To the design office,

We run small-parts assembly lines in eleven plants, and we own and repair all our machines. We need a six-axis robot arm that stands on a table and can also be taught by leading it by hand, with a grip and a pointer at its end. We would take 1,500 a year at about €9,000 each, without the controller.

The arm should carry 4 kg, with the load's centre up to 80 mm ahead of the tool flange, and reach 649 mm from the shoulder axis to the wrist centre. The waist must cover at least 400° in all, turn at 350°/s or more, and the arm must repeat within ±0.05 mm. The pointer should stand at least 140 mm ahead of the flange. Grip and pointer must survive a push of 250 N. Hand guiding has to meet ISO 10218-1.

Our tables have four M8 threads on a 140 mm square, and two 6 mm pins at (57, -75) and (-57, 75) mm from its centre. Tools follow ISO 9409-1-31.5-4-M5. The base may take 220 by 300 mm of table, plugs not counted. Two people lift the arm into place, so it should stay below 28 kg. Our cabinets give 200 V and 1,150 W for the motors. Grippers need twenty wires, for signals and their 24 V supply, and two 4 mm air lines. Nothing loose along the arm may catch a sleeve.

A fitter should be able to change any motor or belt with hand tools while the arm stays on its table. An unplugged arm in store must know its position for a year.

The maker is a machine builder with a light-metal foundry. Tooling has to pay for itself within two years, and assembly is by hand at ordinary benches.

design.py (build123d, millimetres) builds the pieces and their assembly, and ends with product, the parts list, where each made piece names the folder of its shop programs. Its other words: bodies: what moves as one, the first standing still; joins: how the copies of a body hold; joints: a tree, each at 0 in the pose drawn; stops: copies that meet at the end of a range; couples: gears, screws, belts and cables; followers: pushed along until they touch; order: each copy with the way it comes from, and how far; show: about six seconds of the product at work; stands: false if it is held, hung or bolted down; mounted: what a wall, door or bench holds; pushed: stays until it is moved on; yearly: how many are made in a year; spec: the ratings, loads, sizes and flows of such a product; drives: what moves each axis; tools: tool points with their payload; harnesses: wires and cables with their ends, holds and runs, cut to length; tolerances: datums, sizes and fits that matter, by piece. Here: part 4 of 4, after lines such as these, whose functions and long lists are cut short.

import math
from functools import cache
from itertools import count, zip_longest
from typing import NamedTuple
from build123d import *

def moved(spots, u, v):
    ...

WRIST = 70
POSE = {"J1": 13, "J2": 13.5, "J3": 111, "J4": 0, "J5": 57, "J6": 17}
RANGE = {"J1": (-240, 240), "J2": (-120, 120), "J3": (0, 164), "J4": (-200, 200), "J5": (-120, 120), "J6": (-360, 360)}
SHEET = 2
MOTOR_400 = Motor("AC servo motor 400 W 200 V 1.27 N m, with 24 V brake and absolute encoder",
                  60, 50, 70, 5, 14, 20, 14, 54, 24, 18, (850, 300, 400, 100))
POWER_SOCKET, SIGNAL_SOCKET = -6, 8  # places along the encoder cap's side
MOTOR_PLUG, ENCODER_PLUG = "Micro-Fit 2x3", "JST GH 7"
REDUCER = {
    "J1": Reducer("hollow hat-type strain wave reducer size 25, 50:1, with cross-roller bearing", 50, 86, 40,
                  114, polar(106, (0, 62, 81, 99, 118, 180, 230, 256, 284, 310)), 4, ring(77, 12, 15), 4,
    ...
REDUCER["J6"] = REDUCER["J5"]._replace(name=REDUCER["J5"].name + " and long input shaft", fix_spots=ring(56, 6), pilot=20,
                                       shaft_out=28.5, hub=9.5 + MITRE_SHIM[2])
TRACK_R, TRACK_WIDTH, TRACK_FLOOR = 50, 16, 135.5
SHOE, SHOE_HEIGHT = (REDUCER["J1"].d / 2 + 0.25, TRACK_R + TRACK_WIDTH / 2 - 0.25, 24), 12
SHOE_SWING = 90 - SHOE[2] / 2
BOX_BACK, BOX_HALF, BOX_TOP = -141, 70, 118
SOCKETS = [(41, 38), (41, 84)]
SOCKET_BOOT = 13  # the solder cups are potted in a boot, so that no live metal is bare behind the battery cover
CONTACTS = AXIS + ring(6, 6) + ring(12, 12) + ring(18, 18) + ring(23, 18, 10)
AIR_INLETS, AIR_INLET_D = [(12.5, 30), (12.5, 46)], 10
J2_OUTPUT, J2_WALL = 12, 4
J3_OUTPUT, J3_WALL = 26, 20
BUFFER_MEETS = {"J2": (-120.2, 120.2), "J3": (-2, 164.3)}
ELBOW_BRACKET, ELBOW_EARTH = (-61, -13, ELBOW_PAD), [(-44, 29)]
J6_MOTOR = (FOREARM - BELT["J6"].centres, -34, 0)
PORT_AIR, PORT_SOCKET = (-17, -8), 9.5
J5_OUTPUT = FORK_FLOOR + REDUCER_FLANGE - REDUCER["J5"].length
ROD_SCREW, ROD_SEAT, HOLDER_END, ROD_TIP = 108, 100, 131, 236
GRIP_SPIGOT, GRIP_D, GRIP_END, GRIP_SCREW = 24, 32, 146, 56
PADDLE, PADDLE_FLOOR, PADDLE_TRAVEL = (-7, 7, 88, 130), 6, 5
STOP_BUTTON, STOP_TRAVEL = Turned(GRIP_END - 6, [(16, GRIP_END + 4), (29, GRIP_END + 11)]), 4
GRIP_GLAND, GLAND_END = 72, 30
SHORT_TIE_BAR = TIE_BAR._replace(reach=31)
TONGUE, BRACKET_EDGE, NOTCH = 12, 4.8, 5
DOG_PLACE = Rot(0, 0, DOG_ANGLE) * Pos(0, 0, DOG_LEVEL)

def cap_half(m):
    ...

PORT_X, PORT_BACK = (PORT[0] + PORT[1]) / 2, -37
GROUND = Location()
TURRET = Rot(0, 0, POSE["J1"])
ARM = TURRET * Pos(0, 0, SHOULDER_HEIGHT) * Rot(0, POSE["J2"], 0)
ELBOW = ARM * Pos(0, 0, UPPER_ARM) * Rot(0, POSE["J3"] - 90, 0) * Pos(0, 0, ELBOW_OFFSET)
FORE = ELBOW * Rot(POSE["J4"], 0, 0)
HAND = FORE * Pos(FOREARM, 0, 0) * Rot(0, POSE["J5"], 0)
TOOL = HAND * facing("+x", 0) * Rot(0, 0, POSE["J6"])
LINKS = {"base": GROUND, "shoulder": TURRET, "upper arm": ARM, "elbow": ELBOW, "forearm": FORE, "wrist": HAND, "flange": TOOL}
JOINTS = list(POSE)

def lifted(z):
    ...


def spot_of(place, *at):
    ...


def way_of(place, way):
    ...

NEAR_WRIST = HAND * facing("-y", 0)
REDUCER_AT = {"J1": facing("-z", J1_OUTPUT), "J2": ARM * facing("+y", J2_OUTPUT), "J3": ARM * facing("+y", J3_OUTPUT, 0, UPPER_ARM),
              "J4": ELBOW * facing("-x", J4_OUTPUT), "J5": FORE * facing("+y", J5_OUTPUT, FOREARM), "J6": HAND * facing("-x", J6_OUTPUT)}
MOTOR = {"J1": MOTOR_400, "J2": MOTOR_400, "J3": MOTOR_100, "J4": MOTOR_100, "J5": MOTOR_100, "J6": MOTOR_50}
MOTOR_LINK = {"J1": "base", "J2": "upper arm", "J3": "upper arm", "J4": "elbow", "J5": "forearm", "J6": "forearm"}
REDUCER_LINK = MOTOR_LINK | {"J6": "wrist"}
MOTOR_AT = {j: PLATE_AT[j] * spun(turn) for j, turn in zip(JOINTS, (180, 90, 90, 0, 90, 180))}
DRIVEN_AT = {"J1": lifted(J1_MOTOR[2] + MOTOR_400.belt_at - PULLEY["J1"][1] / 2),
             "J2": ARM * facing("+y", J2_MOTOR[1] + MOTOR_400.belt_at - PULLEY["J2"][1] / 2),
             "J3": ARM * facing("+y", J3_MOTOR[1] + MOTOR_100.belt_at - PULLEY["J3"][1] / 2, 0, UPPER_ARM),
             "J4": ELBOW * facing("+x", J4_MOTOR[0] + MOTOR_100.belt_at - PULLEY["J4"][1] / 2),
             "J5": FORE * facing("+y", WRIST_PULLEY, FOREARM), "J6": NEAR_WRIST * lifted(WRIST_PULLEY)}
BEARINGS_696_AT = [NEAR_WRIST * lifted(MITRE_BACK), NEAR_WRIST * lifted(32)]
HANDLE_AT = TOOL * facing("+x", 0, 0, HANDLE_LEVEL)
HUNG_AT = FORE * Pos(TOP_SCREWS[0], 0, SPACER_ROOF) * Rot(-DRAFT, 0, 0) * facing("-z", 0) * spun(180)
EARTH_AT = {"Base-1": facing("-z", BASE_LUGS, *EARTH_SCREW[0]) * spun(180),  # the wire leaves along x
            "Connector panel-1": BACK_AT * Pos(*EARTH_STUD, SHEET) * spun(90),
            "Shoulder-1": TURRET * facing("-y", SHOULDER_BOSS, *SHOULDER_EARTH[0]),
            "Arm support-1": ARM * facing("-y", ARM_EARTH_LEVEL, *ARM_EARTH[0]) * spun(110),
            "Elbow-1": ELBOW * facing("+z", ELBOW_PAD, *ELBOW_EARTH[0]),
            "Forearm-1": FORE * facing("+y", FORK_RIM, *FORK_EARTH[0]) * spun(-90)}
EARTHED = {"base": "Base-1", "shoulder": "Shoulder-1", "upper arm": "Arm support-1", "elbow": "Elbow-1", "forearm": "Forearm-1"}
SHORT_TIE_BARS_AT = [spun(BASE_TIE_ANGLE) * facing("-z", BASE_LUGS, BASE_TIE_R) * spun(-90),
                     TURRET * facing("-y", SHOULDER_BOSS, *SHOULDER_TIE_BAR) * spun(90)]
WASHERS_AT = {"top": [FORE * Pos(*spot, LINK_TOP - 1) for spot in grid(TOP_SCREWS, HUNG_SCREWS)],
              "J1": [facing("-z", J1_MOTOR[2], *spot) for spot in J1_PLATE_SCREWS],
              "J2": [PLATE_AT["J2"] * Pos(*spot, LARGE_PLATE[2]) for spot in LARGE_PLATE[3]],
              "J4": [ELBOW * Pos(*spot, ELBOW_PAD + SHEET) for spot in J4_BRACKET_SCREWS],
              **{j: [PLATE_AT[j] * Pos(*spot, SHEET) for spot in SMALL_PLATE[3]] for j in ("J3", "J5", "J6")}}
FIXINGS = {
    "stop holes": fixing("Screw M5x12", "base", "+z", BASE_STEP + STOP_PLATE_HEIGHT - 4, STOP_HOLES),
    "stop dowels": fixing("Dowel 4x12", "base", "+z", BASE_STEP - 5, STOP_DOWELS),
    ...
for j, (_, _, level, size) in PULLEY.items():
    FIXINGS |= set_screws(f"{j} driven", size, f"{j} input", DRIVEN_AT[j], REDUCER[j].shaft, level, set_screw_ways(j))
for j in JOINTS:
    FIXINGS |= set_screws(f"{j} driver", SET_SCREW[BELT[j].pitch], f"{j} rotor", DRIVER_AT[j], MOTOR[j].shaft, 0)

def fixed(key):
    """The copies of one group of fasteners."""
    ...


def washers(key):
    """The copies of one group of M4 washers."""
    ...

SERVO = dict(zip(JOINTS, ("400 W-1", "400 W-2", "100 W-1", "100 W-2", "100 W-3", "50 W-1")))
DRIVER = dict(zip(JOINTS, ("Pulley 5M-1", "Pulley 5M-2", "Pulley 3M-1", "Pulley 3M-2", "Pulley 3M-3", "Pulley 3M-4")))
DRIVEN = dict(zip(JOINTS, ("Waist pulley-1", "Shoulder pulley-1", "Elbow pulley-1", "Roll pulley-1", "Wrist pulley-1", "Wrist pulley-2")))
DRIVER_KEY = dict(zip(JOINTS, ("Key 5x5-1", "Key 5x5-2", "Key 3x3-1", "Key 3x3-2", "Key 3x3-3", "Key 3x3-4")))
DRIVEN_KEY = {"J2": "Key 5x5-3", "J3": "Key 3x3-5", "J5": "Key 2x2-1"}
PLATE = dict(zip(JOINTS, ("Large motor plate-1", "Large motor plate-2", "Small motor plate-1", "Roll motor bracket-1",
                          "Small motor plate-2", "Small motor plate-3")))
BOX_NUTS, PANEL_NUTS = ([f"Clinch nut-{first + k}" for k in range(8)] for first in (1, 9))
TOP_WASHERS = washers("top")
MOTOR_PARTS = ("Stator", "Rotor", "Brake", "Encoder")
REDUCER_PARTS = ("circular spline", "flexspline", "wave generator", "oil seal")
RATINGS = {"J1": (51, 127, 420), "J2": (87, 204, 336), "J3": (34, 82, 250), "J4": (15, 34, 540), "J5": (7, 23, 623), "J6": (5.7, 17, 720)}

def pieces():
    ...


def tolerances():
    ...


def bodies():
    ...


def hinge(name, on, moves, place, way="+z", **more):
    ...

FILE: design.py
def button(name, moves, at, way, travel):
    return {"name": name, "type": "slide", "on": "flange", "moves": moves, "at": spot_of(HANDLE_AT, *at), "axis": way_of(HANDLE_AT, way),
            "range": [0, travel]}


def joints():
    # The ranges are the controller's limits; on J1 to J3 the buffers stand just beyond them
    links, table = list(LINKS), []
    ways = dict(zip(JOINTS, ("-z", "+z", "+z", "-z", "+z", "-z")))
    for j, on, moves in zip(JOINTS, links, links[1:]):
        table.append(hinge(j, on, moves, REDUCER_AT[j] * lifted(-{"J2": J2_OUTPUT, "J3": J3_OUTPUT, "J5": J5_OUTPUT}.get(j, 0)), ways[j],
                           range=[end - POSE[j] for end in RANGE[j]]))
    for j in JOINTS:
        table.append(hinge(f"{j} input", REDUCER_LINK[j], f"{j} input", REDUCER_AT[j] * lifted(REDUCER[j].length), ways[j]))
        table.append(hinge(f"{j} rotor", MOTOR_LINK[j], f"{j} rotor", MOTOR_AT[j]))
    return table + [hinge("J6 shaft", "wrist", "J6 shaft", BEARINGS_696_AT[1]),
                    hinge("stop shoe", "base", "stop shoe", lifted(TRACK_FLOOR + SHOE_HEIGHT / 2), range=[-SHOE_SWING, SHOE_SWING]),
                    button("enable", "paddle", (-GRIP_D / 2, 0, sum(PADDLE[2:]) / 2), "+x", PADDLE_TRAVEL),
                    button("stop", "stop button", (0, 0, GRIP_END), "-z", STOP_TRAVEL)]


def stops():
    table = [{"joint": "stop shoe", "at": side * SHOE_SWING, "between": ["Stop shoe-1", f"Waist buffer-{k}"]} for k, side in ((1, 1), (2, -1))]
    return table + [{"joint": j, "at": angle - POSE[j], "between": [f"{link} buffer-1", f"{link}-1"]}
                    for j, link in (("J2", "Shoulder"), ("J3", "Elbow")) for angle in BUFFER_MEETS[j]]


def couples():
    table = [{"follows": f"{j} input", "drive": j, "ratio": -REDUCER[j].ratio, "unit": True,
              "between": [f"{j} wave generator-1", f"{j} flexspline-1"]} for j in JOINTS]
    table.append({"follows": "J6 shaft", "drive": "J6 input", "ratio": -1, "between": ["Mitre gear-1", "Mitre gear-2"]})
    # J6's belt passes J5, so its motor also turns one degree for each degree of J5; only its drive's "with" says so
    return table + [{"follows": f"{j} rotor", "drive": "J6 shaft" if j == "J6" else f"{j} input",
                     "between": [DRIVER[j], DRIVEN[j]], "belt": f"{j} belt-1"} for j in JOINTS]


def put(names, frame=None, way=None, travel=0):
    step = {"put": [names] if isinstance(names, str) else names}
    return step if frame is None else {**step, "from": way_of(frame, way), "travel": travel}


def drive_in(key, travel=60):
    return put(fixed(key), FIXINGS[key].places[0], "+z", travel)


def built_aside(name, steps, frame, way, travel):
    return [{"group": name, "steps": steps}, put(f"@{name}", frame, way, travel)]


def reducer_unit(j):
    return [f"{j} {part}-1" for part in REDUCER_PARTS]


def bearing(size, k):
    return [f"Inner ring {size}-{k}", f"Outer ring {size}-{k}"]


def tighten(hub):
    return [drive_in(key) for key in FIXINGS if key.startswith(hub)]


def with_pulley(j):
    key = [put(DRIVEN_KEY[j], DRIVEN_AT[j], "+x", 50)] if j in DRIVEN_KEY else []
    return [put(reducer_unit(j)), *key, put(DRIVEN[j], REDUCER_AT[j], "+z", 30), *tighten(f"{j} driven")]


def servo_steps(j, frame, way, travel):
    """Motor, plate and pulley are joined on the bench, and the slack belt is hung between the pulley's flanges. As the motor goes in,
    the belt slides onto the driven pulley, which has no flanges; it is tensioned by sliding the plate."""
    bench = [put([f"{part} {SERVO[j]}" for part in MOTOR_PARTS]), put(PLATE[j], MOTOR_AT[j], "+z", 30), drive_in(f"{j} motor"),
             put(DRIVER_KEY[j], MOTOR_AT[j], "+x", 50), put(DRIVER[j], MOTOR_AT[j], "+z", 50), *tighten(f"{j} driver")]
    belt = {"put": [f"{j} belt-1"], "in_place": "wound"}
    clamp = [put(washers(j), WASHERS_AT[j][0], "+z", 130), drive_in(f"{j} plate", 130)]
    if j == "J4":  # its motor comes from above, and the belt is hung on it in the open elbow
        return [*built_aside(f"{j} servo", bench, frame, way, travel), belt, *clamp]
    return [*built_aside(f"{j} servo", [*bench, belt], frame, way, travel), *clamp]


def earth_steps():
    """Each lug goes in on its screw, with the lock washer between them."""
    washers = {copy: f"Earth lock washer-{k}" for k, copy in enumerate(EARTH_AT, 1)}
    return [step for body, copy in EARTHED.items() for step in (put(washers[copy], EARTH_AT[copy], "+z", 80), drive_in(f"{body} earth", 90))]


def order():
    from_the_side = {"path": [way_of(FORE, (0, 0, -8)), way_of(FORE, (0, -80, 0))]}
    shoulder = [put("Shoulder-1"), put("Waist tube-1", TURRET, "-z", 20), drive_in("dog dowels"),
                put("Stop dog-1", TURRET * DOG_PLACE, "+x", 30), drive_in("dog"), drive_in("shoulder plugs"), drive_in("crown plug")]
    driven_side = [put("Upper arm-1"), drive_in("web dowels"),
                   *built_aside("J2 gear", with_pulley("J2"), ARM, "-y", 50), drive_in("J2 spline"),
                   *built_aside("J3 gear", with_pulley("J3"), ARM, "-y", 50), drive_in("J3 spline"),
                   put(["Shoulder buffer-1", "Elbow buffer-1"], ARM, "-y", 50), put(["Shoulder screw-1", "Shoulder screw-2"], ARM, "-y", 60)]
    shoulder_stub = [put("Shoulder stub-1"), put(bearing(6810, 1), ARM, "-y", 20)]
    elbow_stub = [put("Elbow stub-1"), put(bearing(6805, 1), ARM, "-y", 20), put("Elbow liner-1", ARM, "-y", 30)]
    cable_side = [put("Arm support-1"), put(["Wave washer 65-1", "Wave washer 37-1"], ARM, "+y", 110),  # grease keeps the washers
                  put(["Tie bar-1", "Tie bar-2"], ARM, "-y", 40), drive_in("tie bars")]
    forearm = [put("Forearm spacer-1"), put("Roll tube-1", FORE, "-x", 20), *built_aside("J4 gear", with_pulley("J4"), FORE, "-x", 80),
               drive_in("J4 output", 90), put("Hung bracket-1", HUNG_AT, "-y", 70), put(TOP_WASHERS[:2], FORE, "+z", 20), drive_in("spacer bracket"),
               put(["Lock nut-2", "Lock nut-3"]) | from_the_side, drive_in("spacer dowels"),
               put("Forearm-1", FORE, "+x", 30), drive_in("spacer", 150), put(TOP_WASHERS[2:], FORE, "+z", 20),
               drive_in("hose points"), drive_in("prong plug")]
    cartridge = [put("Wrist stub-1"), put(bearing(696, 1), NEAR_WRIST, "-z", 20), put(bearing(696, 2), NEAR_WRIST, "+z", 20),
                 put("Mitre shaft-1", NEAR_WRIST, "+z", 40), put("Mitre gear-1", NEAR_WRIST, "-z", 20), *tighten("mitre in"),
                 put("Key 2x2-2", NEAR_WRIST, "+x", 30)]
    output_gear = [put(reducer_unit("J6")), put("Mitre shim-1", HAND, "-x", 20), put("Mitre gear-2", HAND, "-x", 20), *tighten("mitre out"),
                   *built_aside("flange", [put("Tool flange-1"), drive_in("tool dowel")], TOOL, "+z", 20), drive_in("J6 output")]
    box = [put("Connector box-1"), put(BOX_NUTS, GROUND, "+x", 70)]
    panel = [put("Connector panel-1"), put(PANEL_NUTS, GROUND, "+x", 20), put("Earth stud-1", GROUND, "-x", 20),
             put(["Power socket-1", "Signal socket-1"], GROUND, "-x", 20), drive_in("sockets"),
             put(["Air union-1", "Air union-2"], GROUND, "-x", 40), put(["Union nut-1", "Union nut-2"], GROUND, "+x", 20),
             put("Earth lock washer-2", GROUND, "+x", 20), put("Lock nut-1", GROUND, "+x", 20)]
    hatch = [put("Battery cover-1"), put([f"Standoff-{k}" for k in range(1, 5)], GROUND, "-x", 20),
             put("Battery board-1", GROUND, "+x", 20), drive_in("board")]
    return [
        put("Base-1"), drive_in("stop dowels"), put("Stop plate-1", GROUND, "+z", 50), drive_in("stop holes"), drive_in("base plugs"),
        put(["Waist buffer-1", "Waist buffer-2", "Stop shoe-1"], GROUND, "+z", 50),
        *built_aside("J1 gear", [*with_pulley("J1"), put(fixed("stop pin"), GROUND, "-z", 60)], GROUND, "+z", 80), drive_in("J1 spline", 150),
        *servo_steps("J1", GROUND, "-z", 130), put("Short tie bar-1", GROUND, "-z", 70), drive_in("base bracket"),
        *built_aside("shoulder", shoulder, GROUND, "+z", 80), drive_in("J1 output", 190),
        *built_aside("driven side", driven_side, ARM, "+y", 100), drive_in("J2 output", 120),
        put("Short tie bar-2", TURRET, "-y", 70), drive_in("shoulder bracket"),
        *built_aside("shoulder stub", shoulder_stub, TURRET, "-y", 70), drive_in("J2 stub"),
        put("Elbow-1", ELBOW, "-y", 100), drive_in("J3 output", 130), *built_aside("elbow stub", elbow_stub, ELBOW, "-y", 60), drive_in("J3 stub"),
        *built_aside("cable side", cable_side, ARM, "-y", 150), drive_in("web"),
        *servo_steps("J2", ARM, "+y", 130), *servo_steps("J3", ARM, "+y", 100),
        *built_aside("forearm", forearm, FORE, "+x", 80), drive_in("J4 spline", 130), drive_in("access plug"),
        *servo_steps("J4", ELBOW, "+z", 70), put("Short bracket-1", ELBOW, "+z", 90), drive_in("elbow bracket", 70), put("Pillar-1", ELBOW, "+z", 70),
        *built_aside("wrist", [put("Wrist housing-1"), drive_in("J5 dowel")], FORE, "+x", 90),
        *built_aside("J5 gear", with_pulley("J5"), FORE, "+y", 40),
        drive_in("J5 spline"), drive_in("J5 output", 70), *built_aside("J6 gear", output_gear, HAND, "+x", 50),
        put("Seal ring-1", HAND, "+x", 40), put("Flange seal-1", HAND, "+x", 20), drive_in("J6 spline"),
        *built_aside("mitre cartridge", cartridge, FORE, "-y", 50), drive_in("wrist stub"), put(bearing(6805, 2), FORE, "-y", 30),
        *built_aside("wrist support", [put("Bearing holder-1"), put("Wave washer 37-2", FORE, "+y", 20)], FORE, "-y", 30), drive_in("holder"),
        put(DRIVEN["J6"], FORE, "-y", 20), *tighten("J6 driven"),
        *servo_steps("J5", FORE, "+y", 100), *servo_steps("J6", FORE, "-y", 100), put("Hand port-1", FORE, "-y", 30), drive_in("port"),
        *built_aside("box", box, GROUND, "-x", 40), drive_in("box near"), drive_in("box far"),
        *built_aside("panel", panel, GROUND, "-x", 30), drive_in("panel"),
        *earth_steps(),
        *built_aside("hatch", hatch, GROUND, "-x", 40), drive_in("hatch"),
        put("Bottom plate-1", GROUND, "-z", 20), drive_in("bottom plate"),
        put("Belt cover-1", ARM, "+y", 30), drive_in("belt cover"),
        put("Cable cover-1", ARM, "-y", 40), drive_in("cable cover top"), drive_in("cable cover"),
        put("Elbow cover-1", ELBOW, "+z", 70), drive_in("hood"), put("Spacer cover-1", FORE, "-y", 50), drive_in("spacer cover"),
        put("Fork cover-1", FORE, "+y", 30), drive_in("fork cover"), put("Port cover-1", FORE, "-y", 30), drive_in("port cover"),
        put("Tool plate-1", TOOL, "+z", 30), drive_in("tool"),
        put("Rod holder-1", TOOL, "+z", 30), put("Rod-1", TOOL, "+z", 50), drive_in("rod"),
        put("Handle stem-1", HANDLE_AT, "+z", 30), put("Handle cap-1", HANDLE_AT, "+z", 60),
        put("Washer M6-1", HANDLE_AT, "+z", 80), drive_in("handle"),
        put(["Grip switch-1", "Enabling paddle-1", "Stop button-1"], HANDLE_AT, "+z", 30), *tighten("grip"),
    ]


# The controller stands in a cabinet of its own
# Power socket-1: six fused servo amplifiers, 200 V three-phase, 2.6 A (peak 7.8) to J1 and J2, 0.8 A (peak 2.4) to J3 to J6;
#   six brake outputs, 24 V, 0.33 A at most; earth to each motor, and to a lug on the panel and on each link up to the forearm.
#   The phases lie in the socket's middle and the brakes at its rim, with the ring of earth contacts between them.
# Signal socket-1: six encoder ports, each 5 V 0.1 A, an RS-485 pair and the screen; the hand's 24 V 1 A, eight inputs and eight outputs;
#   the battery monitor. Battery board-1: 3.4 V behind a 250 mA fuse, 45 uA to each encoder and back, on a pair of its own.
# Grip switch-1: two enabling and two stop channels, 24 V 0.1 A, on its own lead to the controller's safety inputs. Letting go, clenching
#   or either stop button opens the controller's two safety contactors: the amplifiers lose their supply, and all brakes close.
# All that shares a bundle with the phases is insulated for 600 V.
PHASES, BRAKE = {"U": "red", "V": "white", "W": "black"}, {"BRAKE+": "orange", "BRAKE-": "blue"}
ENCODER_PINS = {"+5V": "red", "0V": "black", "SD+": "white", "SD-": "blue", "SCREEN": "clear", "BAT": "violet", "BAT-": "brown"}

HAND_PINS = ["HAND_24V", "HAND_0V"] * 2 + [f"HAND_{kind}{k}" for kind in ("IN", "OUT") for k in range(1, 9)]
FIRST_CONTACT = {"phase": 1, "earth": 20, "brake": 38}  # of the power socket
# Five plug pairs beside J1's motor, no two alike, part the arm's harness from the panel's, which is soldered and potted on the bench
PAIRS = {"phases": ("Micro-Fit 2x12", 47, 38), "brakes": ("Micro-Fit 2x5", 36.5, 42), "arm encoders": ("DF11 2x7", 36.5, 64),
         "wrist encoders": ("DF11 2x11", 47, 80), "hand lines": ("DF11 2x10", 36.5, 86)}
PAIRS_X = -58
SOCKET_REAR, UNION_REAR = BOX_BACK - SHEET + SOCKET_BOOT, BOX_BACK - SHEET + 10


def wire_end(copy, by, frame, at, out, **more):
    return {"on": copy, "by": by, "at": spot_of(frame, *at), "out": way_of(frame, out), **more}


def harness_ends():
    ends = {"battery": {"board": "Battery board-1", "ref": "J1"},
            "hand": wire_end("Hand port-1", "DF11 2x10", FORE, (PORT_X, PORT_BACK, PORT_SOCKET), "+y", row=way_of(FORE, "+z"), fitted_in_place=True)}
    for name, copy in (EARTHED | {"panel": "Connector panel-1"}).items():
        ends[f"{name} earth"] = wire_end(copy, "ring M4", EARTH_AT[copy], (0, 0, 0), "+x", row=way_of(EARTH_AT[copy], "+z"))
    for name, centre in zip(("power", "signal"), SOCKETS):
        ends[name] = wire_end(f"{name.title()} socket-1", "mould", GROUND, (SOCKET_REAR, *centre), "+x",
                              pins={str(pin): spot_of(GROUND, SOCKET_REAR, *spot) for pin, spot in enumerate(moved(CONTACTS, *centre), 1)})
    for name, (plug, y, z) in PAIRS.items():
        ends[f"{name} out"] = {"by": plug, "at": [PAIRS_X, y, z], "out": [-1, 0, 0], "row": [0, 0, 1], "mates": f"Arm.{name} in"}
        ends[f"{name} in"] = {"by": plug, "at": [PAIRS_X, y, z], "out": [1, 0, 0], "row": [0, 0, 1], "mates": f"Panel.{name} out"}
    for k, (inlet, z) in enumerate(zip(AIR_INLETS, PORT_AIR), 1):
        ends[f"air in {k}"] = wire_end(f"Air union-{k}", "fitting", GROUND, (UNION_REAR, *inlet), "+x")
        ends[f"air out {k}"] = wire_end("Hand port-1", "fitting", FORE, (PORT_X, PORT_BACK, z), "+y")
    for j, m in MOTOR.items():
        for name, plug, across in (("motor", MOTOR_PLUG, POWER_SOCKET), ("encoder", ENCODER_PLUG, SIGNAL_SOCKET)):
            ends[f"{j} {name}"] = wire_end(f"Encoder {SERVO[j]}", plug, MOTOR_AT[j], (cap_half(m), across, -m.case - m.brake - m.encoder / 2), "+x",
                                           row=way_of(MOTOR_AT[j], "+y"), keyed="by the length of its branch",
                                           fitted_in_place=MOTOR_LINK[j] == "forearm")  # these contacts pass the roll tube without their housings
    return ends


def connections():
    """The wires and cables of the panel's harness and of the arm's."""
    panel = {"wires": [], "cables": []}
    arm = {"wires": [], "cables": [{"kind": "PU hose", "d": 4, "from": f"air in {k}", "to": f"air out {k}"} for k in (1, 2)]}
    free = {name: count(first) for name, first in (FIRST_CONTACT | dict.fromkeys([*PAIRS, "signal", "battery"], 1)).items()}

    def wire(net, source, pair, end, size, amps=0):
        start, size = f"{'power' if source in FIRST_CONTACT else source}.{next(free[source])}", f"{size} PTFE flex 600 V"
        if pair:
            pin = next(free[pair])
            arm["wires"].append([net, f"{pair} in.{pin}", end, size, amps])
            end = f"{pair} out.{pin}"
        panel["wires"].append([net, start, end, size, amps])

    def screened(pairs, d, start, end, cores):
        return {"kind": f"{2 * pairs}x0.05 screened twisted pair robot cable, PTFE 600 V", "d": d, "from": start, "to": end,
                "cores": [[net, str(a), str(b), colour, 0.1] for net, a, b, colour in cores]}

    for j in JOINTS:
        gauge, amps = (22, 2.6) if MOTOR[j] is MOTOR_400 else (26, 0.8)
        phases, brakes, pair = (None,) * 3 if j == "J1" else ("phases", "brakes", "arm encoders" if j in ("J2", "J3") else "wrist encoders")
        for pin, (net, colour) in enumerate(PHASES.items(), 1):
            wire(f"{j}_{net}", "phase", phases, f"{j} motor.{pin}", f"AWG{gauge} {colour}", amps)
        wire("PE", "earth", phases, f"{j} motor.4", f"AWG{gauge} green-yellow")
        for pin, (net, colour) in enumerate(BRAKE.items(), 5):
            wire(f"{j}_{net}", "brake", brakes, f"{j} motor.{pin}", f"AWG26 {colour}", 0.33)
        nets = [f"{j}_{net}" if net[0] == "S" else net.replace("BAT-", "0V") for net in ENCODER_PINS]
        own, colours = range(1, len(nets) + 1), list(ENCODER_PINS.values())
        pins, end = ([next(free[pair]) for _ in own], f"{pair} out") if pair else (own, f"{j} encoder")
        panel["cables"].append(screened(2, 2.4, "signal", end, zip(nets[:5], free["signal"], pins, colours)))
        for net, pin, colour in zip(nets[5:], pins[5:], colours[5:]):
            wire(net, "battery", None, f"{end}.{pin}", f"AWG28 {colour}")
        if pair:
            arm["cables"].append(screened(3, 2.8, f"{pair} in", f"{j} encoder", zip(nets, pins, own, colours)))
    for name in ("panel", *EARTHED):
        wire("PE", "earth", None if name in ("panel", "base") else "phases", f"{name} earth.1", "AWG20 green-yellow")
    for net, colour in (("BAT_SENSE", "yellow"), ("0V", "black")):
        wire(net, "battery", None, f"signal.{next(free['signal'])}", f"AWG28 {colour}")
    for pin, net in enumerate(HAND_PINS, 1):
        wire(net, "signal", "hand lines", f"hand.{pin}", "AWG30 grey", 0.5 if net.endswith("V") else 0.1)
    return panel, arm


def tie(copy, frame, at, along):
    return {"tie": copy, "at": spot_of(frame, *at), "along": way_of(frame, along)}


def via(frame, *points):
    return [spot_of(frame, *p) for p in points]


def sleeved(*way):
    return {"via": list(way), "cover": "braid"}


def panel_way():
    holds = {"rear": {"at": [-100, 41, 60], "along": [1, 0, 0]}}
    runs = [["power", 39, "rear"], ["signal", 42, "rear"], ["battery", 150, [-110, -30, 45], [-114, 10, 66], "rear"],
            ["rear", 75, [-100, 25, 20], "J1 motor"], ["rear", 105, [-112, 20, 16], [-104, -6, 13], "J1 encoder"],
            ["rear", 115, [-58, 47, 62], "base earth"], ["rear", 90, [-112, 25, 88], [-128, 14, 99], "panel earth"],
            *[["rear", length, f"{name} out"] for name, length in zip(PAIRS, (44, 45, 40, 46, 50))]]
    return {"holds": holds, "runs": runs}


def arm_way():
    """The bundle crosses J1 to J4 along their axes, and is tied on both sides of each. There its members lie loose and greased, so that
    each twists by itself; a turn round the base and a loop in the elbow wind and unwind with J1 and J4."""
    on_bar = (NOTCH - SHORT_TIE_BAR.reach, 0, SHEET + 7.5)
    holds = {"foot": {"at": [8, 53, 21], "along": [1, 0, 0]},
             "base": tie("Short tie bar-1", SHORT_TIE_BARS_AT[0], on_bar, "-x"),
             "shoulder": tie("Short tie bar-2", SHORT_TIE_BARS_AT[1], on_bar, "+x"),
             "lower": tie("Tie bar-1", ARM, (-20, -62, 123), "+z"),
             "motors": {"at": spot_of(ARM, -12, -62, 160), "along": way_of(ARM, "+z")},
             "upper": tie("Tie bar-2", ARM, (-3, -61.5, 201), "+z"),
             "elbow": tie("Short bracket-1", ELBOW, (-20, ELBOW_BRACKET[1], -27), "+z"),
             "forearm": tie("Hung bracket-1", FORE, (111, 0, 3.5), "+x"),
             "wrist": {"by": "tape", "on": "Brake 50 W-1", "at": spot_of(FORE, J6_MOTOR[0], 8, -22.5), "along": way_of(FORE, "+x")}}
    runs = [*[[f"{name} in", length, "foot"] for name, length in zip(PAIRS, (65, 70, 85, 95, 100))],
            ["air in 1", 155, [-100, 30, 26], [-58, 37, 18], "foot"], ["air in 2", 160, [-100, 30, 38], [-58, 37, 26], "foot"],
            sleeved("foot", 49, "base"),
            ["base", 480, [66, 8, 22], [59, -32, 26], [28, -61, 33], [-10, -52, 43], [-19, -14, 52], [-13, 22, 62], [8, 21, 80], [0, 0, 112],
             [0, 0, 170], "shoulder"],
            ["shoulder", 55, *via(TURRET, (18, -14, 288)), "shoulder earth"],
            ["shoulder", 250, *via(TURRET, (0, -34, 296)), *via(ARM, (0, -55, 3), (-4, -72, 35)), "lower"],
            ["lower", 80, *via(ARM, (8, -60, 100)), "upper arm earth"],
            ["lower", 75, *via(ARM, (-38, -60, 138), (-55, -46, 120)), "J2 motor"],
            ["lower", 85, *via(ARM, (-36, -60, 146), (-54, -45, 135)), "J2 encoder"],
            sleeved("lower", 40, "motors", 44, "upper"),
            ["motors", 100, *via(ARM, (-28, -48, 185), (-58, -22, 185)), "J3 motor"],
            ["motors", 115, *via(ARM, (-26, -48, 195), (-56, -22, 198)), "J3 encoder"],
            ["upper", 198, *via(ARM, (-2, -64, 250), (0, -69, 290), (0, -52, 310)), *via(ELBOW, (0, -30, -50), (-12, -15, -46)), "elbow"],
            ["elbow", 75, *via(ELBOW, (-30, -18, 6), (-52, -18, 13)), "J4 motor"],
            ["elbow", 90, *via(ELBOW, (-28, -20, 18), (-52, -20, 27)), "J4 encoder"],
            ["elbow", 60, *via(ELBOW, (-18, 10, -14)), "elbow earth"],
            ["elbow", 402, *via(ELBOW, (-12, -19, 8), (-2, -14, 33), (-8, 14, 39), (-34, 31, 32), (-58, 22, 16), (-60, -6, 10), (-38, -6, 2),
                                (-10, 1, 0), (14, 0, 0), (76, 0, 0)), "forearm"],
            ["forearm", 60, "J6 motor"], ["forearm", 62, "J6 encoder"], ["forearm", 60, "hand"],
            ["forearm", 80, *via(FORE, (148, 24, -10)), "forearm earth"],
            ["forearm", 68, "air out 1"], ["forearm", 65, "air out 2"], ["forearm", 84, "wrist"],
            ["wrist", 90, *via(FORE, (215, -14, -34)), "J5 motor"], ["wrist", 78, *via(FORE, (210, -16, -32)), "J5 encoder"]]
    return {"holds": holds, "runs": runs}


def grip_lead():
    """The lead goes on to the controller, outside the product."""
    ends = {"grip": wire_end("Grip switch-1", "lead", HANDLE_AT, (0, GLAND_END, GRIP_GLAND), "+y"),
            "controller": {"by": "open", "body": "flange", "at": spot_of(TOOL, 162, 0, 255), "out": way_of(TOOL, "-z")}}
    nets = [f"{use}{channel}_{side}" for use in ("ENABLE", "STOP") for channel in (1, 2) for side in ("OUT", "IN")]
    colours = ("white", "brown", "green", "yellow", "grey", "pink", "blue", "red")
    cores = [[net, str(pin), str(pin), colour, 0.1] for pin, (net, colour) in enumerate(zip(nets, colours), 1)]
    return {"name": "Grip", "ends": ends, "runs": [["grip", 195, "controller"]],
            "cables": [{"kind": "8x0.14 robot cable, black", "d": 5, "from": "grip", "to": "controller", "cores": cores}]}


def harnesses():
    ends, table = harness_ends(), []
    for name, way, links in zip(("Panel", "Arm"), (panel_way(), arm_way()), connections()):
        stations = [station for run in way["runs"] for station in (run["via"] if isinstance(run, dict) else run)]
        table.append({"name": name, "after": "@panel", "ends": {key: end for key, end in ends.items() if key in stations}, **way, **links})
    return [*table, grip_lead()]


product = {
    "name": "Six-axis table robot, 649 mm reach, with hand-guiding tool",
    "yearly": 1500,
    "pieces": pieces(),
    "bodies": bodies(),
    "joins": [[a, b, "press"] for a, b in (
        ("Inner ring 6810-1", "Shoulder stub-1"), ("Inner ring 6805-1", "Elbow stub-1"), ("Inner ring 6805-2", "Wrist stub-1"),
        ("Elbow liner-1", "Elbow stub-1"), ("Flange seal-1", "Seal ring-1"),
        *((f"Outer ring 696-{k}", "Wrist stub-1") for k in (1, 2)),
        *((pin, host) for key, host in (("web dowels", "Upper arm-1"), ("spacer dowels", "Forearm spacer-1"), ("tool dowel", "Tool flange-1"),
                                        ("stop dowels", "Base-1"), ("stop pin", "J1 flexspline-1"), ("dog dowels", "Shoulder-1"),
                                        ("J5 dowel", "Wrist housing-1"))
          for pin in fixed(key)),
        # These are clinched: the sheet flows into a groove of their shanks
        *((f"Standoff-{k}", "Battery cover-1") for k in range(1, 5)), *((nut, "Connector box-1") for nut in BOX_NUTS),
        *((part, "Connector panel-1") for part in (*PANEL_NUTS, "Earth stud-1")))]
    + [[f"Inner ring 696-{k}", "Mitre shaft-1", "glue"] for k in (1, 2)]  # retaining compound
    + [[f"Waist buffer-{k}", "Base-1", "glue"] for k in (1, 2)],
    "joints": joints(),
    "couples": couples(),
    "followers": [{"joint": "stop shoe", "between": ["Stop shoe-1", *fixed("stop pin")], "pushed": True}],
    "stops": stops(),
    "drives": [{"joint": j, "by": [f"Stator {SERVO[j]}", f"Rotor {SERVO[j]}"], "rated": rated, "peak": peak, "speed": speed, "brake": True,
                **({"with": "J5"} if j == "J6" else {})} for j, (rated, peak, speed) in RATINGS.items()],
    "tools": [{"on": "Tool flange-1", "at": spot_of(TOOL, 0, 0, WRIST), "payload_kg": 4}],
    "tolerances": tolerances(),
    "order": order(),
    "harnesses": harnesses(),
    "show": [{"move": {"J2": 8, "J3": -1, "J5": -7}, "seconds": 0.8},
             {"move": {"J1": -30, "J6": -30}, "seconds": 1.2},
             {"move": {"J2": -15, "J3": -10, "J5": 25}, "seconds": 0.8},
             {"move": {"J1": 55, "J2": 20, "J3": -65, "J4": 100, "J5": -100, "J6": 180}, "seconds": 1.7},
             {"move": dict.fromkeys(JOINTS, 0), "seconds": 1.7}],
    "stands": False,
    "mounted": ["Base-1"],  # by four M8 bolts into the table, which are left off
    # The tool and its joints bear a hand's full force on the grip and on the rod's tip; the wrist's drives give way long before that,
    # as they must when the arm is led
    "spec": {"grams": 21400, "mates": [["Tool flange-1", "PCD 31.5"], ["Base-1", "holes 140"]], "volts": 200, "watts": 1150,
             "loads": [{"on": "Grip switch-1", "newtons": 250, "way": way_of(TOOL, "+z"), "at": spot_of(HANDLE_AT, 0, 0, 100)},
                       {"on": "Rod-1", "newtons": 250, "way": way_of(TOOL, "+x"), "at": spot_of(TOOL, 0, 0, ROD_TIP - 5)}]},
}
